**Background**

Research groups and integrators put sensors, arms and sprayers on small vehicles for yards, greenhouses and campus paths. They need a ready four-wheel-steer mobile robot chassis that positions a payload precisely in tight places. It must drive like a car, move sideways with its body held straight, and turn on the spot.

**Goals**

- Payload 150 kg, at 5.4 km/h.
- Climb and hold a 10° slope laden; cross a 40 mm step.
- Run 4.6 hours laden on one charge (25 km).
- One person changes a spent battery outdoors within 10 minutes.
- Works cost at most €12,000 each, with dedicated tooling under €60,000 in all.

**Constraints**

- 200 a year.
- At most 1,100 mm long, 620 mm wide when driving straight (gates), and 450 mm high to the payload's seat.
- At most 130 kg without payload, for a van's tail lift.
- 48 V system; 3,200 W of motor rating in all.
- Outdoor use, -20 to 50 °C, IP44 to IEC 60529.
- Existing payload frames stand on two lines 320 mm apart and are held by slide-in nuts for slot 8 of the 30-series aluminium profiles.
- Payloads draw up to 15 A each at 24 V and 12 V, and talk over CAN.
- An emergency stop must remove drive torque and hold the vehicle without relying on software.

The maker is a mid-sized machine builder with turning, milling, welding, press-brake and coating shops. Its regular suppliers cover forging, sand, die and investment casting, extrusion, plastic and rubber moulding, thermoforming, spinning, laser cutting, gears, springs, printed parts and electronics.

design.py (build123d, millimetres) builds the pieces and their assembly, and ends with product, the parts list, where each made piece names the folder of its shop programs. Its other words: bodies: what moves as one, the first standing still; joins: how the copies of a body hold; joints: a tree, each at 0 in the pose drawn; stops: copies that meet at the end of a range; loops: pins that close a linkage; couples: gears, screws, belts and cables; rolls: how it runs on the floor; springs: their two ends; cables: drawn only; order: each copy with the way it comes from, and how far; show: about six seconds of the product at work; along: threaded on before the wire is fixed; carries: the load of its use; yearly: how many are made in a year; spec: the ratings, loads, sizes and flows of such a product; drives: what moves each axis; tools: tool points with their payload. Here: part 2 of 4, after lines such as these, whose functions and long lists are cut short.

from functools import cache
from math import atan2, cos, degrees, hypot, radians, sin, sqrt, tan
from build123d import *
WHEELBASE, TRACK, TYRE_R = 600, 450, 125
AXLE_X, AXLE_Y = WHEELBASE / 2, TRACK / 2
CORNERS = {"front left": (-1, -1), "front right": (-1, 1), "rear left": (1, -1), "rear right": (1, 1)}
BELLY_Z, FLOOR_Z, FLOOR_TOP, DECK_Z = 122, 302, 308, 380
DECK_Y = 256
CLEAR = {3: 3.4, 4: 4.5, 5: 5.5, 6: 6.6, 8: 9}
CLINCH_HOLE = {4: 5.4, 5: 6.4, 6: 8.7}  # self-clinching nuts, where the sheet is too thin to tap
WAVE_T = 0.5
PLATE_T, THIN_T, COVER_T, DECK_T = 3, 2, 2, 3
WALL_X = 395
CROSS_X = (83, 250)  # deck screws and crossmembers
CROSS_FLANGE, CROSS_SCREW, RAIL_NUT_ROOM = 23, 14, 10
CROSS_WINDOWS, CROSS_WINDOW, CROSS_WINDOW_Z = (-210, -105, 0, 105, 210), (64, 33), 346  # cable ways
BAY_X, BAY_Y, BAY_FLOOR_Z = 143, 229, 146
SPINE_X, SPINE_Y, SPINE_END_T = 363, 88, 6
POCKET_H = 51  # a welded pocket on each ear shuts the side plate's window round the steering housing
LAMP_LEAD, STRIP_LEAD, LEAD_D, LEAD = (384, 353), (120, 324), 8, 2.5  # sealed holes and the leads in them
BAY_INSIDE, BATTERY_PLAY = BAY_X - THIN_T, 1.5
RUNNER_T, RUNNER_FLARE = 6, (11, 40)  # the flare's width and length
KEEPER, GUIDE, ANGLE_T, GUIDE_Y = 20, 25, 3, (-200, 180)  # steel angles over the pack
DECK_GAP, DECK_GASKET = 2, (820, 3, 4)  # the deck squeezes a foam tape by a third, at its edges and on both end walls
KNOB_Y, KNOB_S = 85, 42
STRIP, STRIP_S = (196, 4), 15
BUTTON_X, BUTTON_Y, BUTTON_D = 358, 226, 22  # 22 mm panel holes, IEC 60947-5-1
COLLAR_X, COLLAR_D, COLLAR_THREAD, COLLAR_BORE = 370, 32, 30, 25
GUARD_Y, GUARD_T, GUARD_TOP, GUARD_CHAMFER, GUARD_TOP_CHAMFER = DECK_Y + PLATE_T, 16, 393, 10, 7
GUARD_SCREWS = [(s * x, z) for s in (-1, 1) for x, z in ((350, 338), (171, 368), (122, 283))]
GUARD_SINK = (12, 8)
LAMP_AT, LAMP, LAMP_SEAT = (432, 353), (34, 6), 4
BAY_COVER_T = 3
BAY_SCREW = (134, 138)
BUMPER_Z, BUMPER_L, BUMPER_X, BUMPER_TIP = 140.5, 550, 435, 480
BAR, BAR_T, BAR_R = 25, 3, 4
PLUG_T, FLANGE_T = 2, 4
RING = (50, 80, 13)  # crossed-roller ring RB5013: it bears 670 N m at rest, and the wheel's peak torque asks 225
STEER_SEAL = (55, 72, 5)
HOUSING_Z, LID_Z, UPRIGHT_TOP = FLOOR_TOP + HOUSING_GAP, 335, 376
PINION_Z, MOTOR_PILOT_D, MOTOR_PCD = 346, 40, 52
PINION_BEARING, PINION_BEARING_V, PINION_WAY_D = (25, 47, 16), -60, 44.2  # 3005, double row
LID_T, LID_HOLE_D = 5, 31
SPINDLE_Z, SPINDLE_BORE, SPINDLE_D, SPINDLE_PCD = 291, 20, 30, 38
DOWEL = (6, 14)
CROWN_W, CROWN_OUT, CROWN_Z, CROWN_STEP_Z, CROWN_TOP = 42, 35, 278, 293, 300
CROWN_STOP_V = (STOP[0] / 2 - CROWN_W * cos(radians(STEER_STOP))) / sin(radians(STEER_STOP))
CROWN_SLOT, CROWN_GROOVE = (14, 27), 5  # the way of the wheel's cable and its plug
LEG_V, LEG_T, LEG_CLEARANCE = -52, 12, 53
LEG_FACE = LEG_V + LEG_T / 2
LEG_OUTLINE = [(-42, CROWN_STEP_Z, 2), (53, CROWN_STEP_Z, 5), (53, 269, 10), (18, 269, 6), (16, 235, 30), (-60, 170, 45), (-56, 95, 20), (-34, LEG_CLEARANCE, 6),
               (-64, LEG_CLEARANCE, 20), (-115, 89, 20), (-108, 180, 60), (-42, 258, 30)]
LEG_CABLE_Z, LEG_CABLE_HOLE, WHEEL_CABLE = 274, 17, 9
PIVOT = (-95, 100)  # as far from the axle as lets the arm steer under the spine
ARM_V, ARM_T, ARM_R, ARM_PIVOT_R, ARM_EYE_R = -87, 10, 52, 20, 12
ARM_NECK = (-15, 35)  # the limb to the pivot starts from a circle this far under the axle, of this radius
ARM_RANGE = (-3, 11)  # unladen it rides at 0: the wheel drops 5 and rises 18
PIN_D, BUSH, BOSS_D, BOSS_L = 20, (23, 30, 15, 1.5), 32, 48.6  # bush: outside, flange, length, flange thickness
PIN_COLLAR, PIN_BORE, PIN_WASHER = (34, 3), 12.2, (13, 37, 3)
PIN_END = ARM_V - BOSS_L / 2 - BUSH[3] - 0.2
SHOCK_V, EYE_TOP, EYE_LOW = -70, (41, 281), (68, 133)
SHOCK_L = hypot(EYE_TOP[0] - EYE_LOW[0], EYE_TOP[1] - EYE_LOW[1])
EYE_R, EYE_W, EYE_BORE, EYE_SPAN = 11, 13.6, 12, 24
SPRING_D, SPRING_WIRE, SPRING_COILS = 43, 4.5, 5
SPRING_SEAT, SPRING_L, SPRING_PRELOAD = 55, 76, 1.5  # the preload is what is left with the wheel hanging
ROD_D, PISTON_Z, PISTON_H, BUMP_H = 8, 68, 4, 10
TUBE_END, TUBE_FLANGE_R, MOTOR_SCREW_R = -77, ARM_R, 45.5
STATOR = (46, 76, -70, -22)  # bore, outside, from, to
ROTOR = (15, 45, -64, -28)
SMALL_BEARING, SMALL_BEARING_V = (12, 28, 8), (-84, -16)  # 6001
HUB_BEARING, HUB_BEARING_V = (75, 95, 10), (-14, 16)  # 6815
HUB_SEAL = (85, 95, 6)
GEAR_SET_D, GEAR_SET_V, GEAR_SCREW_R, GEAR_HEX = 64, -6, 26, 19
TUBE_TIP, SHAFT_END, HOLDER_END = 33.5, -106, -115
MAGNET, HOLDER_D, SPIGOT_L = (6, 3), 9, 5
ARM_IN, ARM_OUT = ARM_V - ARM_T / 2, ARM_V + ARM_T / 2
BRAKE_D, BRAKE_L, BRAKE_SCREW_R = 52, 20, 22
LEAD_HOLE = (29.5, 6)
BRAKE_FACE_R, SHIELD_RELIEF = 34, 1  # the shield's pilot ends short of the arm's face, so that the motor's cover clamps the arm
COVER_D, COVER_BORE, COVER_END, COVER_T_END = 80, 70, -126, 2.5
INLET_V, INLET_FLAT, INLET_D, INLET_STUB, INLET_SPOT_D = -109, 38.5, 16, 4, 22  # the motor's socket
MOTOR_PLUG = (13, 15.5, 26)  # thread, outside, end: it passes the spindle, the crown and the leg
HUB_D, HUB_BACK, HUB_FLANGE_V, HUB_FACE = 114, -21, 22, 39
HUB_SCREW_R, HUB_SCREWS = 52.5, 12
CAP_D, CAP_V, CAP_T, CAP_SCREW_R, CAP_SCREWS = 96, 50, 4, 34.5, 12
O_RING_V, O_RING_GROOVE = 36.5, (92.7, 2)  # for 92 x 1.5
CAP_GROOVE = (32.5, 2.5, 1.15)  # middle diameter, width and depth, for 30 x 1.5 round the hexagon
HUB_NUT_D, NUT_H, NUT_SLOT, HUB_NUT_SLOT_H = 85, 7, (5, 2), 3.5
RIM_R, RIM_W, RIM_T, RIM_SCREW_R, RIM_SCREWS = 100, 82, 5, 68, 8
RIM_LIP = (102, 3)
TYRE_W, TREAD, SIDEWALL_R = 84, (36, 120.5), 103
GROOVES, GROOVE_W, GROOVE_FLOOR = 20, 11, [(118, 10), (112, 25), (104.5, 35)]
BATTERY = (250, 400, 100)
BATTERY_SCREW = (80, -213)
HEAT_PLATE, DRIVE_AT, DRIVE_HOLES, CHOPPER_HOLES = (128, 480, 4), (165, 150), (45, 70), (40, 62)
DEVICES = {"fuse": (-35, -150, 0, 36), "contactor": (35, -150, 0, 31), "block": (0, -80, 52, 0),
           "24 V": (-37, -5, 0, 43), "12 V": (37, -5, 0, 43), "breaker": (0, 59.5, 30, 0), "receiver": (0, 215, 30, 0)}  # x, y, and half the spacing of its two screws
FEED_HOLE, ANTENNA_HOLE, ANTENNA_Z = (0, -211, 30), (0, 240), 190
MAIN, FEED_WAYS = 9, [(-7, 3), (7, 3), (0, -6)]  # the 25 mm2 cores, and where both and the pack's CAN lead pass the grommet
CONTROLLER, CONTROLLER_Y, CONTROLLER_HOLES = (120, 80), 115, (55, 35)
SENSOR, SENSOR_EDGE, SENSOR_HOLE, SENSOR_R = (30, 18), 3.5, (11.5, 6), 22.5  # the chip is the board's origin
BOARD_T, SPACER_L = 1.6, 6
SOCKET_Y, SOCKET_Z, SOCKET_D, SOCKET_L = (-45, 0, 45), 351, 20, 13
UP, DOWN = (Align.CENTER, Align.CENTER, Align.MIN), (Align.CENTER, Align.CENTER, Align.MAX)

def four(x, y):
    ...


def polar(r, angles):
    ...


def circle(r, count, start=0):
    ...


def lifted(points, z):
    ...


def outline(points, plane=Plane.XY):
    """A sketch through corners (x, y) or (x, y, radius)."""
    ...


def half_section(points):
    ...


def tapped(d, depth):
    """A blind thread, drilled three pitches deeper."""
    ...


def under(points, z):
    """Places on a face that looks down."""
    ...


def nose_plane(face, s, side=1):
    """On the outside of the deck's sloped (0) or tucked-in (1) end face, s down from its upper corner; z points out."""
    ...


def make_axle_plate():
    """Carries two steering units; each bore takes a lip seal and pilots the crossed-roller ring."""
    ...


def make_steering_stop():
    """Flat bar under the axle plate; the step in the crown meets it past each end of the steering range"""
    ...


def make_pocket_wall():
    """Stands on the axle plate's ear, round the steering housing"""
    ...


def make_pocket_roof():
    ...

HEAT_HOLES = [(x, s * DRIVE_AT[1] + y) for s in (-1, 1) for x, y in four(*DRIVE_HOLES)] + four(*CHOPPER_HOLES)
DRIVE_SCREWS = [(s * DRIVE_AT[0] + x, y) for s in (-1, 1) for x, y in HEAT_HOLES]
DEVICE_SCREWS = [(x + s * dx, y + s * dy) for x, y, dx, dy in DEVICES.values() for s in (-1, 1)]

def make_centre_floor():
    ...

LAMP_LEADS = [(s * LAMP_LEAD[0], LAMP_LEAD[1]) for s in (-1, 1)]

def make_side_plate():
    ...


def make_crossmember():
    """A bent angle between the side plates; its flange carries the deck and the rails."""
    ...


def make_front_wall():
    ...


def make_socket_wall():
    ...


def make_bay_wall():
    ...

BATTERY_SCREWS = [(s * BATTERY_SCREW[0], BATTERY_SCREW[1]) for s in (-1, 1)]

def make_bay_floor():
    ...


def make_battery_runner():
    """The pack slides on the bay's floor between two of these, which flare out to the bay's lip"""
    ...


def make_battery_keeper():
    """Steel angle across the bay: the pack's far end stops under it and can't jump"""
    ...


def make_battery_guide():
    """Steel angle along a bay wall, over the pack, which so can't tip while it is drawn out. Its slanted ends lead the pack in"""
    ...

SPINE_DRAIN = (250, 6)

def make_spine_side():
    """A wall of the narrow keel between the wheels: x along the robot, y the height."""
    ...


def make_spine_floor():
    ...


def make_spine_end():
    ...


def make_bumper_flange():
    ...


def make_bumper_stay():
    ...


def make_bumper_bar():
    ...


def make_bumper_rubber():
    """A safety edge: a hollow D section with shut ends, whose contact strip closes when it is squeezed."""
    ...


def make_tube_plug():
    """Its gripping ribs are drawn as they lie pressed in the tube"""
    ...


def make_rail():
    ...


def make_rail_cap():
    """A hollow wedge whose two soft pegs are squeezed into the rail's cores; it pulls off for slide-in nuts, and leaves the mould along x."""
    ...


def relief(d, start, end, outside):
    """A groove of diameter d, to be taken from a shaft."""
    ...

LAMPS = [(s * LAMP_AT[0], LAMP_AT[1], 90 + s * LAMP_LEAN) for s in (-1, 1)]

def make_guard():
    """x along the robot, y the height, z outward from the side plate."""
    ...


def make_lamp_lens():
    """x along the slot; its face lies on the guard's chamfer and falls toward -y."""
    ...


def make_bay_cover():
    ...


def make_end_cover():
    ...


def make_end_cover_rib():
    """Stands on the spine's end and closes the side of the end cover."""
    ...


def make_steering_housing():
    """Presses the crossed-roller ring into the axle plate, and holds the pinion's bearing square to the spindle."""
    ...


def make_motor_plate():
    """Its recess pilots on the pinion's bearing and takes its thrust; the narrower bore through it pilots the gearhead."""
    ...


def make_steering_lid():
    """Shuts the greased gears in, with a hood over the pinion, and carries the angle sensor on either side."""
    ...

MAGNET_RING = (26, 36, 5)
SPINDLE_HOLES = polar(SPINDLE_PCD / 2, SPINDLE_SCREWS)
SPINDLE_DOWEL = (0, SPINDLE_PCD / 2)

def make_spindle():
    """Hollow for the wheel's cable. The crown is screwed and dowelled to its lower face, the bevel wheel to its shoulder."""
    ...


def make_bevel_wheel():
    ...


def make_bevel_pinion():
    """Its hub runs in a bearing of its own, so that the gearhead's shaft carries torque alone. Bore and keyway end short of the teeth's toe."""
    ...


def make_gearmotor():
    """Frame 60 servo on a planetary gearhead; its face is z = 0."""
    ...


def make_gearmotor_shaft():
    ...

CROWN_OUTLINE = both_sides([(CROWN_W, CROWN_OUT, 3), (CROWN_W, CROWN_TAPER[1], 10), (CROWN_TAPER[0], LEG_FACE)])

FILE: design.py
CROWN_PILOT_D, CROWN_DOWEL_D, SHOCK_HOLE_D = STEER_SEAL[0] + 0.06, 5.07, 8.2


def make_crown():
    """Lies over the tyre. The step in its top meets the frame's stop past each end of the steering range."""
    with BuildPart() as crown:
        extrude(outline(CROWN_OUTLINE, Plane.XY.offset(CROWN_Z)), CROWN_TOP - CROWN_Z, dir=(0, 0, 1))
        with Locations((0, CROWN_STOP_V, CROWN_STEP_Z)):
            Box(4 * CROWN_W, 4 * CROWN_W, 10, align=(Align.CENTER, Align.MAX, Align.MIN), mode=Mode.SUBTRACT)
        with Locations((0, 0, SPINDLE_Z)):
            Cylinder(CROWN_PILOT_D / 2, 10, align=UP, mode=Mode.SUBTRACT)
        with BuildSketch(Plane.XY.offset(CROWN_Z)):
            SlotCenterPoint((0, -CROWN_SLOT[1] / 2), (0, 0), CROWN_SLOT[0])
            Circle(SPINDLE_BORE / 2)
            with Locations(SPINDLE_HOLES):
                Circle(CLEAR[6] / 2)
            with Locations(SPINDLE_DOWEL):
                Circle(CROWN_DOWEL_D / 2)
        extrude(amount=CROWN_TOP - CROWN_Z, mode=Mode.SUBTRACT)
        with Locations((0, 0, CROWN_Z)):
            Box(CROWN_SLOT[0], -LEG_FACE, CROWN_GROOVE, align=(Align.CENTER, Align.MAX, Align.MIN), mode=Mode.SUBTRACT)
    return crown.part


def make_leg():
    """x is u, y the height. Its toe meets a stone before the motor does. Turned over, it serves the other hand."""
    with BuildPart() as leg:
        extrude(outline(LEG_OUTLINE), LEG_T / 2, both=True)
        for at, d in ((PIVOT, 12), (EYE_TOP, SHOCK_HOLE_D), ((0, LEG_CABLE_Z), LEG_CABLE_HOLE)):
            with Locations(at):
                Hole(d / 2, LEG_T)
    return leg.part


ARM_PIVOT, ARM_EYE = (PIVOT[0], PIVOT[1] - TYRE_R), (EYE_LOW[0], EYE_LOW[1] - TYRE_R)
MOTOR_HOLES = circle(MOTOR_SCREW_R, 6)


def make_arm():
    """About the axle: x is u, y is up. Turned over, it serves the other hand."""
    limbs = [(*ARM_NECK, ARM_PIVOT, ARM_PIVOT_R), (0, ARM_R, ARM_EYE, ARM_EYE_R)]
    with BuildPart() as arm:
        with BuildSketch() as sketch:
            Circle(ARM_R)
            for root_y, root_r, (x, y), r in limbs:
                lean = degrees(atan2(sqrt(x * x + (y - root_y) ** 2 - (root_r - r) ** 2), root_r - r))
                sides = [degrees(atan2(y - root_y, x)) + s * lean for s in (-1, 1)]
                (a, d), (b, c) = [(p, root_y + q) for p, q in polar(root_r, sides)], [(x + p, y + q) for p, q in polar(r, sides)]
                Polygon(a, b, c, d, align=None)
                with Locations((x, y)):
                    Circle(r)
            fillet(sketch.vertices().sort_by_distance((-ARM_R, ARM_PIVOT_R / 2, 0))[0], 15)
        extrude(amount=ARM_T / 2, both=True)
        for places, d in (([(0, 0)], STATOR[1]), ([ARM_PIVOT], BOSS_D + 0.2), ([ARM_EYE], 8), (MOTOR_HOLES, CLEAR[5])):
            with Locations(places):
                Hole(d / 2, ARM_T)
    return arm.part


BOSS_PROFILE = [(BUSH[0] / 2, -BOSS_L / 2, 0.5), (BOSS_D / 2, -BOSS_L / 2, 0.5), (BOSS_D / 2, BOSS_L / 2, 0.5), (BUSH[0] / 2, BOSS_L / 2, 0.5)]


def make_arm_boss():
    with BuildPart() as boss:
        revolve(half_section(BOSS_PROFILE), Axis.Z)
    return boss.part


PIN_RUN, LEG_BACK = PIN_D - 0.05, LEG_FACE - LEG_T
PIN_PROFILE = [(PIN_BORE / 2, PIN_END), (PIN_RUN / 2, PIN_END, 0.5), (PIN_RUN / 2, LEG_BACK - PIN_COLLAR[1]), (PIN_COLLAR[0] / 2, LEG_BACK - PIN_COLLAR[1]),
               (PIN_COLLAR[0] / 2, LEG_BACK, 0.4), (PIN_BORE / 2, LEG_BACK)]


def make_pivot_pin():
    """A sleeve that an M12 screw, at 80 N m, clamps by its collar to the leg. Its own length sets the arm's float"""
    with BuildPart() as pin:
        revolve(half_section(PIN_PROFILE), Axis.Z)
    return pin.part


def make_pivot_bush():
    """As supplied: pressed in, its bore closes to 20.04."""
    (outside, flange, length, t), bore = BUSH, PIN_D + 0.1
    with BuildPart() as bush:
        revolve(half_section([(bore / 2, t), (flange / 2, t), (flange / 2, 0), (outside / 2 + 0.025, 0), (outside / 2 + 0.025, -length, 0.5), (bore / 2, -length)]), Axis.Z)
    return bush.part


EYE_BUSH_PROFILE = [(4.15, 0), (EYE_BORE / 2 - 0.03, 0, 0.4), (EYE_BORE / 2 - 0.03, EYE_W / 2 + 0.2), (8, EYE_W / 2 + 0.2), (8, EYE_SPAN / 2, 0.4), (4.15, EYE_SPAN / 2)]


def make_eye_bush():
    """Two of them butt in each shock eye, so that the screw, at 12 N m, clamps them and not the eye."""
    with BuildPart() as bush:
        revolve(half_section(EYE_BUSH_PROFILE), Axis.Z)
    return bush.part


def shock_length(swing):
    """Eye to eye with the arm swung up by that many degrees."""
    (x, z), a = (EYE_LOW[0] - PIVOT[0], EYE_LOW[1] - PIVOT[1]), radians(swing)
    return hypot(PIVOT[0] + x * cos(a) - z * sin(a) - EYE_TOP[0], PIVOT[1] + x * sin(a) + z * cos(a) - EYE_TOP[1])


DROOP, BUMP = shock_length(ARM_RANGE[0]) - SHOCK_L, SHOCK_L - shock_length(ARM_RANGE[1])
SPRING_FREE = round(SPRING_L + DROOP + SPRING_PRELOAD, 1)
SEAT_Z = SPRING_SEAT + SPRING_L
DAMPER_TOP, CHAMBER_TOP = SEAT_Z - BUMP_H - BUMP, PISTON_Z + PISTON_H + DROOP


def make_damper():
    """The shock's body with its lower eye at the origin and its spring seat."""
    with BuildPart() as damper:
        revolve(half_section([(0, 7), (6.5, 7), (6.5, 13), (8.5, 16), (10.5, SPRING_SEAT - 7), (18, SPRING_SEAT - 7), (20, SPRING_SEAT - 4), (20, SPRING_SEAT), (16, SPRING_SEAT),
                              (16, SPRING_SEAT + 3), (11, SPRING_SEAT + 3), (11, DAMPER_TOP, 1), (ROD_D / 2 + 0.03, DAMPER_TOP), (ROD_D / 2 + 0.03, CHAMBER_TOP),
                              (7, CHAMBER_TOP), (7, PISTON_Z - BUMP - 3), (0, PISTON_Z - BUMP - 3)]), Axis.Z)
        Cylinder(EYE_R, EYE_W, rotation=(90, 0, 0))
        Cylinder(EYE_BORE / 2, EYE_W, rotation=(90, 0, 0), mode=Mode.SUBTRACT)
    return damper.part


def make_damper_rod():
    with BuildPart() as rod:
        revolve(half_section([(0, PISTON_Z), (6.97, PISTON_Z), (6.97, PISTON_Z + PISTON_H), (ROD_D / 2, PISTON_Z + PISTON_H), (ROD_D / 2, SEAT_Z + 9), (0, SEAT_Z + 9)]), Axis.Z)
    return rod.part


def make_shock_eye():
    """Upper eye and spring seat; it screws onto the rod."""
    with BuildPart() as eye:
        revolve(half_section([(0, SEAT_Z), (12, SEAT_Z), (12, SEAT_Z - 3), (16, SEAT_Z - 3), (16, SEAT_Z), (20, SEAT_Z), (20, SEAT_Z + 2), (8, SEAT_Z + 5), (6.5, SEAT_Z + 7),
                              (6.5, SHOCK_L - 7), (0, SHOCK_L - 7)]), Axis.Z)
        with Locations((0, 0, SHOCK_L)):
            Cylinder(EYE_R, EYE_W, rotation=(90, 0, 0))
            Cylinder(EYE_BORE / 2, EYE_W, rotation=(90, 0, 0), mode=Mode.SUBTRACT)
        with Locations((0, 0, SEAT_Z)):
            Cylinder(ROD_D / 2, 10, align=UP, mode=Mode.SUBTRACT)
    return eye.part


def make_spring():
    return make_ring(SPRING_D - 2 * SPRING_WIRE, SPRING_D, SPRING_L)


# ================================================================ wheel drive; own z is v
SEAT_R = SMALL_BEARING[1] / 2
BULKHEAD_V = SMALL_BEARING_V[1]
TUBE_PROFILE = [(STATOR[1] / 2, TUBE_END, 0.5), (TUBE_FLANGE_R, TUBE_END, 0.5), (TUBE_FLANGE_R, TUBE_END + 12, 0.5), (HUB_SEAL[0] / 2, TUBE_END + 12),
                (HUB_SEAL[0] / 2, HUB_BEARING_V[0], 1), (HUB_BEARING[0] / 2, HUB_BEARING_V[0]), (HUB_BEARING[0] / 2, TUBE_TIP, 1), (GEAR_SET_D / 2, TUBE_TIP, 0.5),
                (GEAR_SET_D / 2, GEAR_SET_V), (11, GEAR_SET_V), (11, BULKHEAD_V + SMALL_BEARING[2]), (SEAT_R, BULKHEAD_V + SMALL_BEARING[2]), (SEAT_R, BULKHEAD_V, 0.5),
                (33, BULKHEAD_V), (33, STATOR[3]), (STATOR[1] / 2, STATOR[3])]
HUB_NUT_V = HUB_BEARING_V[1] + HUB_BEARING[2]
TUBE_RELIEF = (HUB_BEARING[0] - 2.2, HUB_NUT_V - 0.5, HUB_NUT_V + 2)
GEAR_HOLES = circle(GEAR_SCREW_R, 6, 30)


def make_axle_tube():
    """Motor housing, gear housing and stub axle in one"""
    with BuildPart() as tube:
        revolve(half_section(TUBE_PROFILE), Axis.Z)
        revolve(relief(*TUBE_RELIEF, HUB_BEARING[0]), Axis.Z, mode=Mode.SUBTRACT)
        with Locations(lifted(MOTOR_HOLES, TUBE_END)):
            Cylinder(5 / 2, 12, align=UP, mode=Mode.SUBTRACT)
        with Locations(lifted(GEAR_HOLES, BULKHEAD_V)):
            Cylinder(CLEAR[4] / 2, GEAR_SET_V - BULKHEAD_V, align=UP, mode=Mode.SUBTRACT)
    return tube.part


HUB_SPACER_V = (HUB_BEARING_V[0] + HUB_BEARING[2], HUB_BEARING_V[1])
HUB_SPACER_PROFILE = [(HUB_BEARING[0] / 2 + 0.1, HUB_SPACER_V[0], 0.4), (39.7, HUB_SPACER_V[0], 0.4), (39.7, HUB_SPACER_V[1], 0.4), (HUB_BEARING[0] / 2 + 0.1, HUB_SPACER_V[1], 0.4)]


def make_hub_spacer():
    """The locknut clamps both inner rings through it"""
    with BuildPart() as spacer:
        revolve(half_section(HUB_SPACER_PROFILE), Axis.Z)
    return spacer.part


HUB_NUT_PROFILE = [(HUB_BEARING[0] / 2, 0), (HUB_NUT_D / 2, 0, 1.5), (HUB_NUT_D / 2, NUT_H, 0.5), (HUB_BEARING[0] / 2, NUT_H)]
NUT_SLOTS = (0, 90, 180, 270)


def make_hub_locknut():
    """M75 x 1.5, slimmer than a stock nut so that it fits in the hub"""
    with BuildPart() as nut:
        revolve(half_section(HUB_NUT_PROFILE), Axis.Z)
        with Locations(lifted(polar(HUB_NUT_D / 2 - NUT_SLOT[1] + NUT_SLOT[0] / 2, NUT_SLOTS), NUT_H)):
            Cylinder(NUT_SLOT[0] / 2, HUB_NUT_SLOT_H, align=DOWN, mode=Mode.SUBTRACT)
    return nut.part


PILOT_R = STATOR[1] / 2 - 0.02
SHIELD_PROFILE = [(11, ARM_IN), (BRAKE_FACE_R, ARM_IN), (BRAKE_FACE_R, ARM_IN + SHIELD_RELIEF), (PILOT_R, ARM_IN + SHIELD_RELIEF, 0.8), (PILOT_R, ARM_OUT),
                  (TUBE_FLANGE_R, ARM_OUT, 0.5), (TUBE_FLANGE_R, TUBE_END, 0.5), (PILOT_R, TUBE_END),
                  (PILOT_R, TUBE_END + 3, 0.5), (SEAT_R, TUBE_END + 3, 0.5), (SEAT_R, SMALL_BEARING_V[0] - 0.3), (11, SMALL_BEARING_V[0] - 0.3)]
BRAKE_HOLES = circle(BRAKE_SCREW_R, 3, 30)


def make_end_shield():
    """Holds the rotor's rear bearing and the brake, and pilots the motor in the arm"""
    with BuildPart() as shield:
        revolve(half_section(SHIELD_PROFILE), Axis.Z)
        with Locations(lifted(MOTOR_HOLES, ARM_V)):
            Hole(CLEAR[5] / 2, 20)
        with Locations((0, LEAD_HOLE[0], ARM_V)):
            Hole(LEAD_HOLE[1] / 2, 20)
        with Locations(under(BRAKE_HOLES, ARM_IN)):
            add(tapped(3, 7), mode=Mode.SUBTRACT)
    return shield.part


COVER_FLANGE_V, INLET = ARM_IN - 3, Location((0, INLET_FLAT, INLET_V), (-90, 0, 0))
COVER_PROFILE = [(0, COVER_END), (COVER_D / 2, COVER_END, 2), (COVER_D / 2, COVER_FLANGE_V), (TUBE_FLANGE_R, COVER_FLANGE_V, 0.5), (TUBE_FLANGE_R, ARM_IN), (COVER_BORE / 2, ARM_IN, 0.5),
                 (COVER_BORE / 2, COVER_END + COVER_T_END), (0, COVER_END + COVER_T_END)]


def make_motor_cover():
    with BuildPart() as cover:
        revolve(half_section(COVER_PROFILE), Axis.Z)
        with Locations(lifted(MOTOR_HOLES, ARM_IN)):
            Hole(CLEAR[5] / 2, 4)
        with Locations(INLET):
            Cylinder(INLET_SPOT_D / 2, 5, align=UP, mode=Mode.SUBTRACT)
            Cylinder(INLET_D / 2, 8, align=DOWN, mode=Mode.SUBTRACT)
    return cover.part


SHAFT_TIP, JOURNAL_R = 6, SMALL_BEARING[0] / 2 + 0.005  # ground to k6
POCKET_D = MAGNET[0] + 0.1  # room for glue
SHAFT_PROFILE = [(0, SHAFT_END + SPIGOT_L + 0.5), (POCKET_D / 2, SHAFT_END + SPIGOT_L + 0.5), (POCKET_D / 2, SHAFT_END), (4.98, SHAFT_END, 0.4), (4.98, SMALL_BEARING_V[0] - 0.5), (JOURNAL_R, SMALL_BEARING_V[0] - 0.5, 0.4),
                 (JOURNAL_R, SMALL_BEARING_V[0] + SMALL_BEARING[2]), (ROTOR[0] / 2 - 0.02, SMALL_BEARING_V[0] + SMALL_BEARING[2], 0.4), (ROTOR[0] / 2 - 0.02, ROTOR[3]),
                 (8.25, ROTOR[3]), (8.25, BULKHEAD_V), (JOURNAL_R, BULKHEAD_V), (JOURNAL_R, BULKHEAD_V + 8.5, 0.4), (3.98, BULKHEAD_V + 8.5), (3.98, SHAFT_TIP, 0.4), (0, SHAFT_TIP)]
SHAFT_FLATS = [(4.5, SHAFT_END, ARM_IN), (3, GEAR_SET_V, SHAFT_TIP)]  # from the axis, from, to: for the brake disc and the sun gear


def make_rotor_shaft():
    """Carries the rotor between its bearings, the sun gear in front, and the brake disc and the magnet's holder behind"""
    with BuildPart() as shaft:
        revolve(half_section(SHAFT_PROFILE), Axis.Z)
        for height, start, end in SHAFT_FLATS:
            with Locations((0, height, start)):
                Box(20, 5, end - start, align=(Align.CENTER, Align.MIN, Align.MIN), mode=Mode.SUBTRACT)
    return shaft.part


HOLDER_FLOOR = HOLDER_END + MAGNET[1] - 0.5
HOLDER_PROFILE = [(0, HOLDER_FLOOR), (POCKET_D / 2, HOLDER_FLOOR), (POCKET_D / 2, HOLDER_END), (HOLDER_D / 2, HOLDER_END, 0.3), (HOLDER_D / 2, SHAFT_END),
                  (POCKET_D / 2 - 0.02, SHAFT_END), (POCKET_D / 2 - 0.02, SHAFT_END + SPIGOT_L, 0.4), (0, SHAFT_END + SPIGOT_L)]


def make_magnet_holder():
    """Brass: it keeps the sensor's magnet 6.5 from the steel shaft, which would short its field"""
    with BuildPart() as holder:
        revolve(half_section(HOLDER_PROFILE), Axis.Z)
    return holder.part


def make_stator():
    """Slotted stack between its end windings."""
    bore, outside, start, end = STATOR
    with BuildPart() as stator:
        revolve(half_section([(bore / 2 + 2, start, 1.5), (outside / 2 - 0.03, start, 0.5), (outside / 2 - 0.03, end), (bore / 2 + 2, end, 1.5), (bore / 2 + 2, ROTOR[3]),
                              (bore / 2, ROTOR[3]), (bore / 2, ROTOR[2]), (bore / 2 + 2, ROTOR[2])]), Axis.Z)
        with Locations((0, 0, ROTOR[2])):
            with PolarLocations(bore / 2, 12):
                Box(3, 2, ROTOR[3] - ROTOR[2], align=UP, mode=Mode.SUBTRACT)
    return stator.part


def d_bore(d, flat):
    with BuildSketch() as sketch:
        Circle(d / 2)
        with Locations((0, flat + 0.02)):
            Rectangle(d, d, align=(Align.CENTER, Align.MIN), mode=Mode.SUBTRACT)
    return sketch.sketch


SENSOR_HOLES = [(s * SENSOR_HOLE[0], SENSOR_HOLE[1]) for s in (-1, 1)]
BRAKE_BACK = ARM_IN - BRAKE_L


def make_brake():
    with BuildPart() as brake:
        revolve(half_section([(8, BRAKE_BACK), (BRAKE_D / 2, BRAKE_BACK, 0.5), (BRAKE_D / 2, ARM_IN), (8, ARM_IN), (8, ARM_IN - 2), (18.5, ARM_IN - 2), (18.5, ARM_IN - 6.2), (8, ARM_IN - 6.2)]), Axis.Z)
        with Locations(lifted(BRAKE_HOLES, ARM_IN)):
            Hole(CLEAR[3] / 2, BRAKE_L + 1)
        with Locations(lifted(SENSOR_HOLES, BRAKE_BACK)):
            Cylinder(3 / 2, 7, align=UP, mode=Mode.SUBTRACT)
    return brake.part


def make_brake_disc():
    with BuildPart() as disc:
        revolve(half_section([(0, ARM_IN - 12), (7.5, ARM_IN - 12), (7.5, ARM_IN - 6.1), (18, ARM_IN - 6.1), (18, ARM_IN - 2.1), (0, ARM_IN - 2.1)]), Axis.Z)
        extrude(Plane.XY.offset(ARM_IN) * d_bore(10, SHAFT_FLATS[0][0]), -BRAKE_L, mode=Mode.SUBTRACT)
    return disc.part


def make_gear_ring():
    with BuildPart() as ring:
        revolve(half_section([(7, GEAR_SET_V), (GEAR_SET_D / 2 - 0.015, GEAR_SET_V, 0.8), (GEAR_SET_D / 2 - 0.015, TUBE_TIP - 0.5), (15, TUBE_TIP - 0.5), (15, 30), (22, 30), (22, 13),
                              (8.55, 13), (8.55, GEAR_SET_V + 1), (7, GEAR_SET_V + 1)]), Axis.Z)
        with Locations(lifted(GEAR_HOLES, GEAR_SET_V)):
            Cylinder(4 / 2, 13, align=UP, mode=Mode.SUBTRACT)
    return ring.part


def make_sun_gear():
    with BuildPart() as sun:
        with Locations((0, 0, GEAR_SET_V + 1.1)):
            Cylinder(8.5, 17.7, align=UP)
        extrude(Plane.XY.offset(GEAR_SET_V) * d_bore(8, SHAFT_FLATS[1][0]), 13, mode=Mode.SUBTRACT)
    return sun.part


def make_planet_carrier():
    with BuildPart() as carrier:
        revolve(half_section([(0, 13.1), (21.9, 13.1), (21.9, 29.9), (14.95, 29.9), (14.95, TUBE_TIP), (0, TUBE_TIP)]), Axis.Z)
        with BuildSketch(Plane.XY.offset(TUBE_TIP)):
            RegularPolygon(GEAR_HEX / 2 - 0.02, 6, major_radius=False)
        extrude(amount=CAP_V - 1 - TUBE_TIP)
    return carrier.part


# ================================================================ hub, rim and tyre
HUB_BORE_R = HUB_BEARING[1] / 2 - 0.015  # N7 for a ring that turns under its load; retaining compound holds it when the hub is hot
HUB_PROFILE = [(HUB_BORE_R, HUB_BACK, 0.8), (53, HUB_BACK, 0.5), (53, HUB_FLANGE_V - 8), (75, HUB_FLANGE_V - 8, 0.5), (75, HUB_FLANGE_V, 0.5), (HUB_D / 2, HUB_FLANGE_V),
               (HUB_D / 2, HUB_FACE, 0.5), (HUB_BORE_R, HUB_FACE, 0.8), (HUB_BORE_R, HUB_BEARING_V[1]), (44.5, HUB_BEARING_V[1]), (44.5, HUB_BEARING_V[0] + HUB_BEARING[2]),
               (HUB_BORE_R, HUB_BEARING_V[0] + HUB_BEARING[2])]
RIM_HOLES = circle(RIM_SCREW_R, RIM_SCREWS, 22.5)
HUB_HOLES = circle(HUB_SCREW_R, HUB_SCREWS)
CAP_HOLES = circle(CAP_SCREW_R, CAP_SCREWS, 15)


def make_hub():
    with BuildPart() as hub:
        revolve(half_section(HUB_PROFILE), Axis.Z)
        with Locations(lifted(RIM_HOLES, HUB_FLANGE_V)):
            Hole(6 / 2, 9)
        with Locations(lifted(HUB_HOLES, HUB_FACE)):
            add(tapped(3, 8.5), mode=Mode.SUBTRACT)
    return hub.part


HUB_COVER_V = HUB_FACE + 6
HUB_COVER_PROFILE = [(0, TUBE_TIP + 0.5), (HUB_BORE_R - 0.02, TUBE_TIP + 0.5, 0.5), (HUB_BORE_R - 0.02, HUB_FACE), (HUB_D / 2, HUB_FACE, 0.4), (HUB_D / 2, HUB_COVER_V, 0.5),
                     (CAP_D / 2, HUB_COVER_V), (CAP_D / 2, CAP_V, 0.4), (0, CAP_V)]
HUB_COVER_GROOVE = (O_RING_GROOVE[0], O_RING_V - O_RING_GROOVE[1] / 2, O_RING_V + O_RING_GROOVE[1] / 2)
HUB_SINK, HUB_HEX = (6, 3.2), GEAR_HEX + 0.1


def make_hub_cover():
    """The drive flange: it takes the gear set's hexagon and turns the hub."""
    with BuildPart() as cover:
        revolve(half_section(HUB_COVER_PROFILE), Axis.Z)
        revolve(relief(*HUB_COVER_GROOVE, 2 * HUB_BORE_R), Axis.Z, mode=Mode.SUBTRACT)
        with BuildSketch(Plane.XY.offset(CAP_V)):
            RegularPolygon(HUB_HEX / 2, 6, major_radius=False)
        extrude(amount=-CAP_V, mode=Mode.SUBTRACT)
        with BuildSketch(Plane.XY.offset(CAP_V)):
            Circle((CAP_GROOVE[0] + CAP_GROOVE[1]) / 2)
            Circle((CAP_GROOVE[0] - CAP_GROOVE[1]) / 2, mode=Mode.SUBTRACT)
        extrude(amount=-CAP_GROOVE[2], mode=Mode.SUBTRACT)
        with Locations(lifted(HUB_HOLES, HUB_COVER_V)):
            CounterBoreHole(CLEAR[3] / 2, HUB_SINK[0] / 2, HUB_SINK[1], 7)
        with Locations(lifted(CAP_HOLES, CAP_V)):
            add(tapped(3, 7.5), mode=Mode.SUBTRACT)
    return cover.part


CAP_PROFILE = [(0, CAP_V), (CAP_D / 2 - 0.5, CAP_V), (CAP_D / 2 - 0.5, CAP_V + CAP_T, 1.5), (0, CAP_V + CAP_T)]
CAP_PIN_HOLES, CAP_PIN_D = circle(CAP_SCREW_R, 6), 3


def make_hub_cap():
    with BuildPart() as cap:
        revolve(half_section(CAP_PROFILE), Axis.Z)
        with Locations(lifted(CAP_HOLES, CAP_V + CAP_T)):
            CounterSinkHole(CLEAR[3] / 2, 1.12 * 3, CAP_T + 1, counter_sink_angle=90)
        with Locations(lifted(CAP_PIN_HOLES, CAP_V + CAP_T)):
            Hole(CAP_PIN_D / 2, CAP_T + 1)
    return cap.part


RIM_FACE_V, RIM_EDGE = HUB_FLANGE_V + RIM_T, RIM_W / 2
RIM_PROFILE = [(HUB_D / 2 + 0.05, HUB_FLANGE_V, 0.8), (84, HUB_FLANGE_V), (93, HUB_FLANGE_V - 5, 3), (95.5, -RIM_EDGE), (RIM_LIP[0], -RIM_EDGE), (RIM_LIP[0], RIM_LIP[1] - RIM_EDGE),
               (RIM_R, RIM_LIP[1] - RIM_EDGE), (RIM_R, RIM_EDGE, 0.8), (97, RIM_EDGE), (92, RIM_FACE_V + 6), (84, RIM_FACE_V + 1.5), (77, RIM_FACE_V), (HUB_D / 2 + 0.05, RIM_FACE_V, 0.5)]
RIM_PIN_HOLES = circle(RIM_SCREW_R, 4)


def make_rim():
    with BuildPart() as rim:
        revolve(half_section(RIM_PROFILE), Axis.Z)
        with Locations(lifted(RIM_HOLES, HUB_FLANGE_V)):
            Hole(CLEAR[6] / 2, RIM_T + 1)
        with Locations(lifted(RIM_PIN_HOLES, HUB_FLANGE_V)):
            Hole(3.3 / 2, RIM_T + 1)
    return rim.part


def tyre_section():
    w, (tread_v, tread_r) = TYRE_W / 2, TREAD
    with BuildSketch() as sketch:
        with BuildLine():
            ThreePointArc((tread_r, -tread_v), (TYRE_R, 0), (tread_r, tread_v))
            Polyline((tread_r, tread_v), (SIDEWALL_R, w), (RIM_R, w), (RIM_R, RIM_LIP[1] - RIM_EDGE), (RIM_LIP[0], RIM_LIP[1] - RIM_EDGE), (RIM_LIP[0], -w), (SIDEWALL_R, -w), (tread_r, -tread_v))
        make_face()
    return Plane.XZ * sketch.sketch


def tyre_grooves():
    """Open toward each side, so that the mould's halves leave along the axle; the two shoulders are staggered."""
    section = [(TYRE_R + 2, GROOVE_FLOOR[0][1]), *GROOVE_FLOOR, (GROOVE_FLOOR[-1][0] - 0.5, TYRE_W / 2 + 1), (TYRE_R + 2, TYRE_W / 2 + 1)]
    with BuildPart() as groove:
        extrude(outline(section, Plane.XZ), GROOVE_W / 2, both=True)
    return [Rot(0, 0, 180 * k / GROOVES + 4.5) * Rot(180 * (k % 2), 0, 0) * groove.part for k in range(2 * GROOVES)]


def make_tyre():
    with BuildPart() as tyre:
        revolve(tyre_section(), Axis.Z)
        add(tyre_grooves(), mode=Mode.SUBTRACT)
    return tyre.part


# ================================================================ electrics
SENSOR_HOLE_D = 3.2


def make_heat_plate():
    with BuildPart() as plate:
        with BuildSketch():
            RectangleRounded(*HEAT_PLATE[:2], 6)
        extrude(amount=HEAT_PLATE[2])
        with Locations(HEAT_HOLES):
            Hole(CLEAR[4] / 2 + 0.25)
    return plate.part


def make_controller_board():
    with BuildPart() as board:
        Box(*CONTROLLER, BOARD_T, align=UP)
        with Locations(four(*CONTROLLER_HOLES)):
            Hole(SENSOR_HOLE_D / 2)
    return board.part


def make_sensor_board():
    with BuildPart() as board:
        with Locations((0, SENSOR[1] / 2 - SENSOR_EDGE)):
            Box(*SENSOR, BOARD_T, align=UP)
        with Locations(SENSOR_HOLES):
            Hole(SENSOR_HOLE_D / 2)
    return board.part


FOOT_T = 3


def make_device(size, foot, holes, plugs=()):
    """A boxed unit on a mounting foot; plugs (x, y, length, width, height) are its mated keyed connectors and terminals."""
    with BuildPart() as device:
        Box(*foot, FOOT_T, align=UP)
        Box(*size, align=UP)
        for x, y, *plug in plugs:
            with Locations((x, y, size[2])):
                Box(*plug, align=UP)
        with Locations(holes):
            Hole(CLEAR[4] / 2 + 0.25, FOOT_T + 1)
    return device.part

def device_holes(name):
    _, _, dx, dy = DEVICES[name]
    return [(-dx, -dy), (dx, dy)]


def make_servo_drive():
    return make_device((110, 126, 30), (110, 152), four(*DRIVE_HOLES), [(x, y, 22, 24, 16) for x, y in four(24, 50)])


def make_fuse_holder():
    return make_device((28, 60, 22), (28, 84), device_holes("fuse"), [(0, s * 20, 20, 14, 12) for s in (-1, 1)])


def make_contactor():
    return make_device((44, 48, 36), (44, 76), device_holes("contactor"), [(0, s * 15, 28, 16, 12) for s in (-1, 1)])


def make_brake_chopper():
    return make_device((100, 110, 14), (100, 136), four(*CHOPPER_HOLES), [(0, -40, 24, 16, 12)])


def make_power_block():
    return make_device((92, 30, 18), (116, 30), device_holes("block"), [(0, 0, 84, 20, 14)])


def make_converter():
    return make_device((64, 74, 24), (64, 98), device_holes("24 V"), [(0, s * 26, 30, 12, 10) for s in (-1, 1)])


def make_payload_breaker():
    return make_device((48, 26, 20), (72, 26), device_holes("breaker"), [(s * 17, 0, 12, 16, 8) for s in (-1, 1)])


def make_receiver():
    return make_device((48, 26, 14), (72, 26), device_holes("receiver"), [(0, -6, 14, 10, 8)])


def make_antenna():
    with BuildPart() as antenna:
        Box(40, 12, 0.8, align=DOWN)
    return antenna.part


BATTERY_TOP = BAY_FLOOR_Z + BATTERY[2]
BATTERY_PLUG, BATTERY_FOOT = (37, 16, 40), 5


def make_battery():
    """Slides in along +y. Its near end has a handle, the plug and a foot for two thumb screws."""
    front = -BATTERY[1] / 2
    with BuildPart() as pack:
        Box(*BATTERY, align=UP)
        fillet(pack.edges().filter_by(Axis.Y), 3)
        with Locations((0, front, 0)):
            Box(2 * BATTERY_SCREW[0] + 24, 22, BATTERY_FOOT, align=(Align.CENTER, Align.MAX, Align.MIN))
        with Locations((0, front, 55)):
            Box(*BATTERY_PLUG, align=(Align.CENTER, Align.MAX, Align.MIN))
        with BuildSketch(Plane.XY.offset(30)):
            with Locations((0, front)):
                RectangleRounded(110, 44, 8)
                RectangleRounded(96, 32, 4, mode=Mode.SUBTRACT)
                Rectangle(120, 44, align=(Align.CENTER, Align.MIN), mode=Mode.SUBTRACT)
        extrude(amount=8)
        with Locations(BATTERY_SCREWS):
            Hole(CLEAR[6] / 2 + 0.5, 6)
    return pack.part


def make_stop_button():
    with BuildPart() as button:
        revolve(half_section([(0, -38), (10, -38), (10, -12), (BUTTON_D / 2, -12), (BUTTON_D / 2, 0), (13, 0), (13, 2.5), (9, 2.5), (9, 6), (13, 7), (16, 9), (16, 13, 1), (0, 14.5)]), Axis.Z)
    return button.part


def make_start_button():
    with BuildPart() as button:
        revolve(half_section([(0, -30), (10, -30), (10, -12), (BUTTON_D / 2, -12), (BUTTON_D / 2, 0), (13, 0), (13, 2, 1), (9.5, 2), (9.5, 3.5, 0.5), (0, 3.5)]), Axis.Z)
    return button.part


def make_socket():
    with BuildPart() as socket:
        revolve(half_section([(0, -16), (8, -16), (8, -11), (SOCKET_D / 2, -11), (SOCKET_D / 2, 0), (12, 0), (12, 2), (10, 2), (10, SOCKET_L), (8, SOCKET_L), (8, 2), (0, 2)]), Axis.Z)
        with Locations((0, 8, 2)):
            Box(2, 2, SOCKET_L - 2, align=UP)  # key
    return socket.part


def make_light_strip():
    """Its lens stands in the deck's slot, its body lies behind the sheet."""
    with BuildPart() as strip:
        with BuildSketch(Plane.XY.offset(-DECK_T)):
            SlotOverall(*STRIP)
        extrude(amount=DECK_T + 0.5)
        with Locations((0, 0, -DECK_T)):
            Box(STRIP[0] + 8, 9, 3, align=DOWN)
    return strip.part


def make_led_bar():
    with BuildPart() as bar:
        Box(20, 3, 2, align=DOWN)
    return bar.part


def make_grommet():
    r = FEED_HOLE[2] / 2
    with BuildPart() as grommet:
        revolve(half_section([(0, -2), (r + 2, -2), (r + 2, 0), (r, 0), (r, PLATE_T), (r + 2, PLATE_T), (r + 2, PLATE_T + 2), (0, PLATE_T + 2)]), Axis.Z)
        for at, d in zip(FEED_WAYS, (MAIN, MAIN, 3)):
            with Locations(at):
                Hole(d / 2, 2 * PLATE_T)
    return grommet.part


def make_lead_bush(plate_t, head):
    bore, r = LEAD / 2, LEAD_D / 2
    with BuildPart() as bush:
        revolve(half_section([(bore, -head), (r + 1.5, -head), (r + 1.5, 0), (r, 0), (r, plate_t), (r + 0.8, plate_t), (r - 0.4, plate_t + 2), (r - 1, plate_t + 2), (bore, 0)]), Axis.Z)
    return bush.part


def make_leg_grommet():
    r, bore = LEG_CABLE_HOLE / 2 + 0.45, WHEEL_CABLE / 2
    with BuildPart() as grommet:
        revolve(half_section([(bore, -1.5), (r + 2, -1.5), (r + 2, 0), (r, 0), (r, LEG_T - 0.5, 0.8), (bore, LEG_T - 0.5)]), Axis.Z)
    return grommet.part


def make_vent():
    """Its membrane lets the shut frame breathe, and keeps spray out."""
    r = SPINE_DRAIN[1] / 2
    with BuildPart() as vent:
        revolve(half_section([(0, -2.5), (r + 3, -2.5, 1), (r + 3, 0), (r - 0.05, 0), (r - 0.05, THIN_T + 0.1), (r + 0.4, THIN_T + 0.1), (r - 0.4, THIN_T + 2.5), (r - 1, THIN_T + 2.5), (r - 1, -1), (0, -1)]), Axis.Z)
    return vent.part


def make_edge_trim():
    """Lines a crossmember's window."""
    (length, height), lip = CROSS_WINDOW, 1.5
    with BuildPart() as trim:
        for z, grown, thickness in ((-1, lip, 1), (0, 0, PLATE_T), (PLATE_T, lip, 1)):
            with BuildSketch(Plane.XY.offset(z)):
                RectangleRounded(length + 2 * grown, height + 2 * grown, 10 + grown)
                RectangleRounded(length - 3, height - 3, 8.5, mode=Mode.SUBTRACT)
            extrude(amount=thickness)
    return trim.part


def make_gasket(length):
    with BuildPart() as gasket:
        Box(length, *DECK_GASKET[1:], align=UP)
    return gasket.part


def make_collar_plug():
    with BuildPart() as plug:
        revolve(half_section([(0, 1), (COLLAR_BORE / 2 + 1.5, 1, 0.4), (COLLAR_BORE / 2 + 1.5, 0), (COLLAR_BORE / 2 + 0.3, 0), (COLLAR_BORE / 2 + 0.3, -8, 1), (10, -8), (10, -1), (0, -1)]), Axis.Z)
    return plug.part


def make_motor_socket():
    r = MOTOR_PLUG[0] / 2
    with BuildPart() as socket:
        revolve(half_section([(0, -INLET_STUB), (INLET_D / 2, -INLET_STUB), (INLET_D / 2, 0), (r, 0), (r, 12, 0.4), (0, 12)]), Axis.Z)
        with BuildSketch():
            RegularPolygon(18 / 2, 6, major_radius=False)
        extrude(amount=4)
    return socket.part


def make_motor_plug():
    thread_d, outside, end = MOTOR_PLUG
    with BuildPart() as plug:
        revolve(half_section([(thread_d / 2, 5), (outside / 2, 5, 0.4), (outside / 2, end - 6), (WHEEL_CABLE / 2 + 1, end), (WHEEL_CABLE / 2, end), (WHEEL_CABLE / 2, 12), (thread_d / 2, 12)]), Axis.Z)
    return plug.part


# ================================================================ standard parts
def make_ring(bore, outside, height):
    with BuildPart() as ring:
        with BuildSketch():
            Circle(outside / 2)
            if bore:
                Circle(bore / 2, mode=Mode.SUBTRACT)
        extrude(amount=height)
    return ring.part


def make_bearing(size):
    """Inner ring and outer ring."""
    bore, outside, width = size
    split_d = bore + 0.32 * (outside - bore) if outside < 30 else (bore + outside) / 2 + 1
    return make_ring(bore, split_d, width), make_ring(split_d + 0.06, outside, width)


def make_seal(size):
    """A lip seal as fitted: the oversize of its rubber case isn't drawn"""
    bore, outside, width = size
    with BuildPart() as seal:
        revolve(half_section([(outside / 2, 0), (outside / 2, width), (outside / 2 - 1.5, width), (outside / 2 - 1.5, 1.5), (bore / 2 + 1.5, 1.5), (bore / 2 + 1.5, width - 0.5),
                              (bore / 2 - 0.05, width - 1.5), (bore / 2 + 0.5, 0)]), Axis.Z)
    return seal.part


def make_o_ring(bore, cord):
    with BuildPart() as ring:
        Torus((bore + cord) / 2, cord / 2)
    return ring.part


def make_screw(kind, d, length):
    """kind: cap (ISO 4762), button (ISO 7380) or countersunk (ISO 10642)."""
    r, tip = d / 2, [(d / 2, -length + 0.1 * d), (d / 2 - 0.1 * d, -length), (0, -length)]
    if kind == "cap":
        head_r, top = {3: 5.5, 4: 7, 5: 8.5, 6: 10, 8: 13, 12: 18}[d] / 2, d
        head, key = [(0, top), (head_r, top, 0.1 * d), (head_r, 0), (r, 0)], {3: 2.5, 4: 3, 5: 4, 6: 5, 8: 6, 12: 10}[d]
    elif kind == "button":
        head_r, top = {4: 7.6, 5: 9.5, 6: 10.5}[d] / 2, 0.55 * d
        head, key = [(0, top), (0.42 * d, top), (0.75 * head_r, 0.7 * top), (0.93 * head_r, 0.38 * top), (head_r, 0.15 * top), (head_r, 0), (r, 0)], {4: 2.5, 5: 3, 6: 4}[d]
    else:
        top = 0
        head, key = [(0, 0), (1.12 * d, 0), (r, -0.62 * d)], {3: 2, 6: 4}[d]
    with BuildPart() as screw:
        revolve(half_section(head + tip), Axis.Z)
        with BuildSketch(Plane.XY.offset(top)):
            RegularPolygon(key / 2, 6, major_radius=False)
        extrude(amount=-0.38 * d, mode=Mode.SUBTRACT)
    return screw.part


def make_thumb_screw(d, length, head_d, head_h):
    with BuildPart() as screw:
        revolve(half_section([(0, head_h), (head_d / 2, head_h, 0.7), (head_d / 2, head_h / 3), (d, head_h / 3), (d, 0), (d / 2, 0), (d / 2, -length, 0.4), (0, -length)]), Axis.Z)
    return screw.part


def make_nut(d, across_flats, height):
    with BuildPart() as nut:
        with BuildSketch():
            RegularPolygon(across_flats / 2, 6, major_radius=False)
            Circle(d / 2, mode=Mode.SUBTRACT)
        extrude(amount=height)
    return nut.part


def make_shock_nut():
    """ISO 7040 M8."""
    with BuildPart() as nut:
        add(make_nut(8, 13, 6.8))
        with Locations((0, 0, 6.8)):
            add(make_ring(8, 12.2, 2.4))
    return nut.part


def make_clinch_nut(d):
    body, height = {4: (7.9, 2), 5: (8.7, 2), 6: (11, 4)}[d]
    with BuildPart() as nut:
        revolve(half_section([(d / 2, -0.9), (CLINCH_HOLE[d] / 2, -0.9), (CLINCH_HOLE[d] / 2, 0), (body / 2, 0), (body / 2, height), (d / 2, height)]), Axis.Z)
    return nut.part


def make_blind_nut():
    """A self-clinching M4 nut with a closed end."""
    with BuildPart() as nut:
        add(make_clinch_nut(4))
        with Locations((0, 0, 2)):
            Cylinder(5.2 / 2, 8, align=UP)
            Cylinder(4 / 2, 6.5, align=UP, mode=Mode.SUBTRACT)
    return nut.part


def make_dowel(d, length):
    with BuildPart() as pin:
        revolve(half_section([(0, 0), (d / 2, 0, 0.1 * d), (d / 2, length, 0.1 * d), (0, length)]), Axis.Z)
    return pin.part


# ================================================================ places
SIGNS = list(CORNERS.values())
ENDS = SIDES = (-1, 1)
FLIP = Rot(180, 0, 0)


def spot(k, u, v, z):
    """The point u, v, z of corner k."""
    return SIGNS[k][0] * (AXLE_X + u), SIGNS[k][1] * (AXLE_Y + v), z


def way(k, u, v, z):
    return SIGNS[k][0] * u, SIGNS[k][1] * v, z


def across(k, u, v, z, turn=1):
    """Own z outboard, own y up."""
    return Plane(spot(k, u, v, z), (-SIGNS[k][1] * turn, 0, 0), way(k, 0, 1, 0)).location


def plate_at(k, v, z):
    """Own x along u, own y up."""
    return Plane(spot(k, 0, v, z), way(k, 1, 0, 0), (0, -SIGNS[k][0], 0)).location


def end_at(s, x, z=0, y=0):
    """Own z toward the end s, own y up."""
    return Plane((s * x, y, z), (0, s, 0), (s, 0, 0)).location


def side_at(s, y):
    """Own z toward the side s, own y up."""
    return Plane((0, s * y, 0), (-s, 0, 0), (0, s, 0)).location


def each(places, points, z, turn=Location()):
    return [place * Pos(x, y, z) * turn for place in places for x, y in points]


K = range(len(CORNERS))
HERE, ORIGIN = [Location()], [(0, 0)]
TURNED = [Rot(0, 0, 90 - 90 * s) for s in ENDS]
STEER = [Location(spot(k, 0, 0, 0), (0, 0, 90 - 90 * SIGNS[k][1])) for k in K]
AXLE = [across(k, 0, 0, TYRE_R) for k in K]
PINION = [across(k, 0, 0, PINION_Z) for k in K]
PIVOTS = [across(k, PIVOT[0], 0, PIVOT[1]) for k in K]
EYES = [across(k, u, SHOCK_V, z) for k in K for u, z in (EYE_TOP, EYE_LOW)]
SHOCK_WAY = [way(k, (EYE_TOP[0] - EYE_LOW[0]) / SHOCK_L, 0, (EYE_TOP[1] - EYE_LOW[1]) / SHOCK_L) for k in K]
SHOCK = [Plane(spot(k, EYE_LOW[0], SHOCK_V, EYE_LOW[1]), Vector(0, 1, 0).cross(Vector(SHOCK_WAY[k])), SHOCK_WAY[k]).location for k in K]
SENSORS = [*[Plane(spot(k, SENSOR_R, 0, LID_Z + LID_T + SPACER_L + BOARD_T), (0, SIGNS[k][0], 0), (0, 0, -1)).location for k in K],
           *[axle * Pos(0, 0, BRAKE_BACK - SPACER_L - BOARD_T) for axle in AXLE]]
AXLE_PLATES = [turn * Pos(AXLE_X, 0, FLOOR_Z) for turn in TURNED]
CROSSMEMBERS = [turn * place for turn in TURNED for place in (Location((CROSS_X[0] + CROSS_SCREW, 0, FLOOR_TOP), (0, 0, 180)), Pos(CROSS_X[1] - CROSS_SCREW, 0, FLOOR_TOP))]
SIDE_PLATES = [side_at(s, DECK_Y) for s in SIDES]
GUARDS = [side_at(s, GUARD_Y) for s in SIDES]
GUARD_SEATS = each(GUARDS, GUARD_SCREWS, GUARD_T - GUARD_SINK[1])
BAY_SEATS = each([side_at(s, BAY_Y) for s in SIDES], [(s * BAY_SCREW[0], BAY_SCREW[1]) for s in ENDS], BAY_COVER_T)
FLOOR_SCREWS = DRIVE_SCREWS + DEVICE_SCREWS
LENSES = [guard * Location((x, z, LAMP_SEAT), (0, 0, angle + 180 * (x < 0))) for guard in GUARDS for x, z, angle in LAMPS]
BARS = [Plane((s * (BUMPER_X + BAR / 2), 0, BUMPER_Z), (s, 0, 0), (0, -s, 0)).location for s in ENDS]
SOCKETS = [end_at(1, WALL_X + PLATE_T, SOCKET_Z, y) for y in SOCKET_Y]
KNOBS = each([nose_plane(0, KNOB_S).location], [(-KNOB_Y, 0), (KNOB_Y, 0)], 0)
BUTTONS = [Pos(BUTTON_X, s * BUTTON_Y, DECK_Z) for s in SIDES]
LEAD_BUSHES = [*each([end_at(s, WALL_X) for s in ENDS], [STRIP_LEAD], 0), *each(SIDE_PLATES, LAMP_LEADS, 0), *each(HERE, [ANTENNA_HOLE], FLOOR_TOP, FLIP)]
DEVICE_AT = {name: Pos(x, y, FLOOR_TOP) for name, (x, y, _, _) in DEVICES.items()}
DRIVE_Z = FLOOR_TOP + HEAT_PLATE[2]
POCKETS = [turn * Pos(s * AXLE_X, DECK_Y, FLOOR_TOP) for turn in TURNED for s in ENDS]
ANGLE_Z = BATTERY_TOP + BATTERY_PLAY
CONTROLLER_Z = FLOOR_TOP + SPACER_L
CONTROLLER_PLUGS = {"supply": (-38, -31), "contactor": (-12, -31), "CAN": (12, -31), "buttons": (36, -31), "lamps": (-28, 31), "radio": (0, 31), "user": (28, 31), "bumpers": (48, 16)}

if __name__ == "__main__":
    axle_plate, side_plate, crossmember, bay_wall, runner = make_axle_plate(), make_side_plate(), make_crossmember(), make_bay_wall(), make_battery_runner()
    spine_side, spine_floor, spine_end, flange, stay, bar = make_spine_side(), make_spine_floor(), make_spine_end(), make_bumper_flange(), make_bumper_stay(), make_bumper_bar()
    rubber, tube_plug, rail, rail_cap, guard, lens = make_bumper_rubber(), make_tube_plug(), make_rail(), make_rail_cap(), make_guard(), make_lamp_lens()
    bay_cover, end_cover, rib, light_strip, led_bar = make_bay_cover(), make_end_cover(), make_end_cover_rib(), make_light_strip(), make_led_bar()
    pocket_wall, pocket_roof, stop, guide, vent = make_pocket_wall(), make_pocket_roof(), make_steering_stop(), make_battery_guide(), make_vent()
    housing, motor_plate, lid, spindle = make_steering_housing(), make_motor_plate(), make_steering_lid(), make_spindle()
    bevel_wheel, pinion, gearmotor, gearmotor_shaft = make_bevel_wheel(), make_bevel_pinion(), make_gearmotor(), make_gearmotor_shaft()
    crown, leg, arm, boss, pin, bush, eye_bush = make_crown(), make_leg(), make_arm(), make_arm_boss(), make_pivot_pin(), make_pivot_bush(), make_eye_bush()
    damper, rod, shock_eye, spring = make_damper(), make_damper_rod(), make_shock_eye(), make_spring()
    tube, shield, motor_cover, shaft, stator = make_axle_tube(), make_end_shield(), make_motor_cover(), make_rotor_shaft(), make_stator()
    brake, brake_disc, gear_ring, sun, carrier = make_brake(), make_brake_disc(), make_gear_ring(), make_sun_gear(), make_planet_carrier()
    holder, motor_socket, motor_plug, chopper = make_magnet_holder(), make_motor_socket(), make_motor_plug(), make_brake_chopper()
    hub, hub_spacer, hub_cover, hub_cap, rim, tyre = make_hub(), make_hub_spacer(), make_hub_cover(), make_hub_cap(), make_rim(), make_tyre()
    heat_plate, drive, converter, sensor, socket, lead_bush = make_heat_plate(), make_servo_drive(), make_converter(), make_sensor_board(), make_socket(), make_lead_bush(PLATE_T, 1.5)
    (ring_in, ring_out), (small_in, small_out), (hub_in, hub_out) = make_bearing(RING), make_bearing(SMALL_BEARING), make_bearing(HUB_BEARING)
    pinion_in, pinion_out = make_bearing(PINION_BEARING)
    steer_seal, hub_seal, o_ring, cap_o_ring = make_seal(STEER_SEAL), make_seal(HUB_SEAL), make_o_ring(92.3, 1.5), make_o_ring(30, 1.5)
    spindle_plug, edge_trim, deck_gasket, wall_gasket = make_ring(WHEEL_CABLE, SPINDLE_BORE + 1.4, 10), make_edge_trim(), make_gasket(DECK_GASKET[0]), make_gasket(2 * DECK_Y)
    leg_grommet, edge_grommet = make_leg_grommet(), make_lead_bush(SPINE_END_T, FLANGE_T + 1)
    rotor, magnet, magnet_ring = make_ring(*ROTOR[:2], ROTOR[3] - ROTOR[2]), make_ring(0, *MAGNET), make_ring(*MAGNET_RING)
    spacer, bump_rubber, washer, deck_washer = make_ring(3.2, 6, SPACER_L), make_ring(ROD_D - 0.25, 20, BUMP_H), make_ring(*PIN_WASHER), make_ring(5.7, 10, 1)
    shock_nut, hub_nut, button_nut, socket_nut = make_shock_nut(), make_hub_locknut(), make_nut(BUTTON_D, 25, 4), make_nut(SOCKET_D, 23, 3)
    clinch_m4, clinch_m5, clinch_m6, blind_nut = make_clinch_nut(4), make_clinch_nut(5), make_clinch_nut(6), make_blind_nut()
    hatch_screw, battery_screw = make_thumb_screw(4, 6, 11, 6), make_thumb_screw(6, 12, 18, 12)
    spindle_dowel, plate_dowel, dowel = make_dowel(5, 16), make_dowel(4, 16), make_dowel(*DOWEL)
    cap = {size: make_screw("cap", *size) for size in ((3, 10), (3, 12), (3, 25), (4, 8), (4, 12), (4, 20), (5, 16), (5, 20), (5, 30), (6, 10), (6, 25), (8, 35), (8, 50), (12, 70))}
    button = {size: make_screw("button", *size) for size in ((4, 8), (4, 10), (5, 10), (5, 14), (6, 12))}
    wave_washer = {4: make_ring(4.3, 9, WAVE_T), 5: make_ring(5.3, 10, WAVE_T)}
    sunk = {size: make_screw("countersunk", *size) for size in ((3, 10), (6, 20))}

    assembly = Compound(children=[
        Pos(0, 0, FLOOR_TOP - PLATE_T) * make_centre_floor(),  # Centre floor-1
        *[place * axle_plate for place in AXLE_PLATES],  # Axle plate
        *[place * side_plate for place in SIDE_PLATES],  # Side plate
        *[place * crossmember for place in CROSSMEMBERS],  # Crossmember
        end_at(-1, WALL_X, FLOOR_TOP) * make_front_wall(),  # Front wall-1
        end_at(1, WALL_X, FLOOR_TOP) * make_socket_wall(),  # Socket wall-1
        *[end_at(s, BAY_X - THIN_T) * bay_wall for s in ENDS],  # Bay wall
        Pos(0, 0, 0) * make_bay_floor(),  # Bay floor-1
        *[Location((0, 0, BAY_FLOOR_Z + RUNNER_T / 2), (0, 90 - 90 * s, 0)) * runner for s in ENDS],  # Battery runner
        Plane((0, BATTERY[1] / 2 + ANGLE_T + 1, ANGLE_Z + ANGLE_T), (0, -1, 0), (1, 0, 0)).location * make_battery_keeper(),  # Battery keeper-1
        *[Plane((s * BAY_INSIDE, sum(GUIDE_Y) / 2, ANGLE_Z), (-s, 0, 0), (0, s, 0)).location * guide for s in ENDS],  # Battery guide
        *[place * pocket_wall for place in POCKETS],  # Pocket wall
        *[place * Pos(0, 0, POCKET_H) * pocket_roof for place in POCKETS],  # Pocket roof
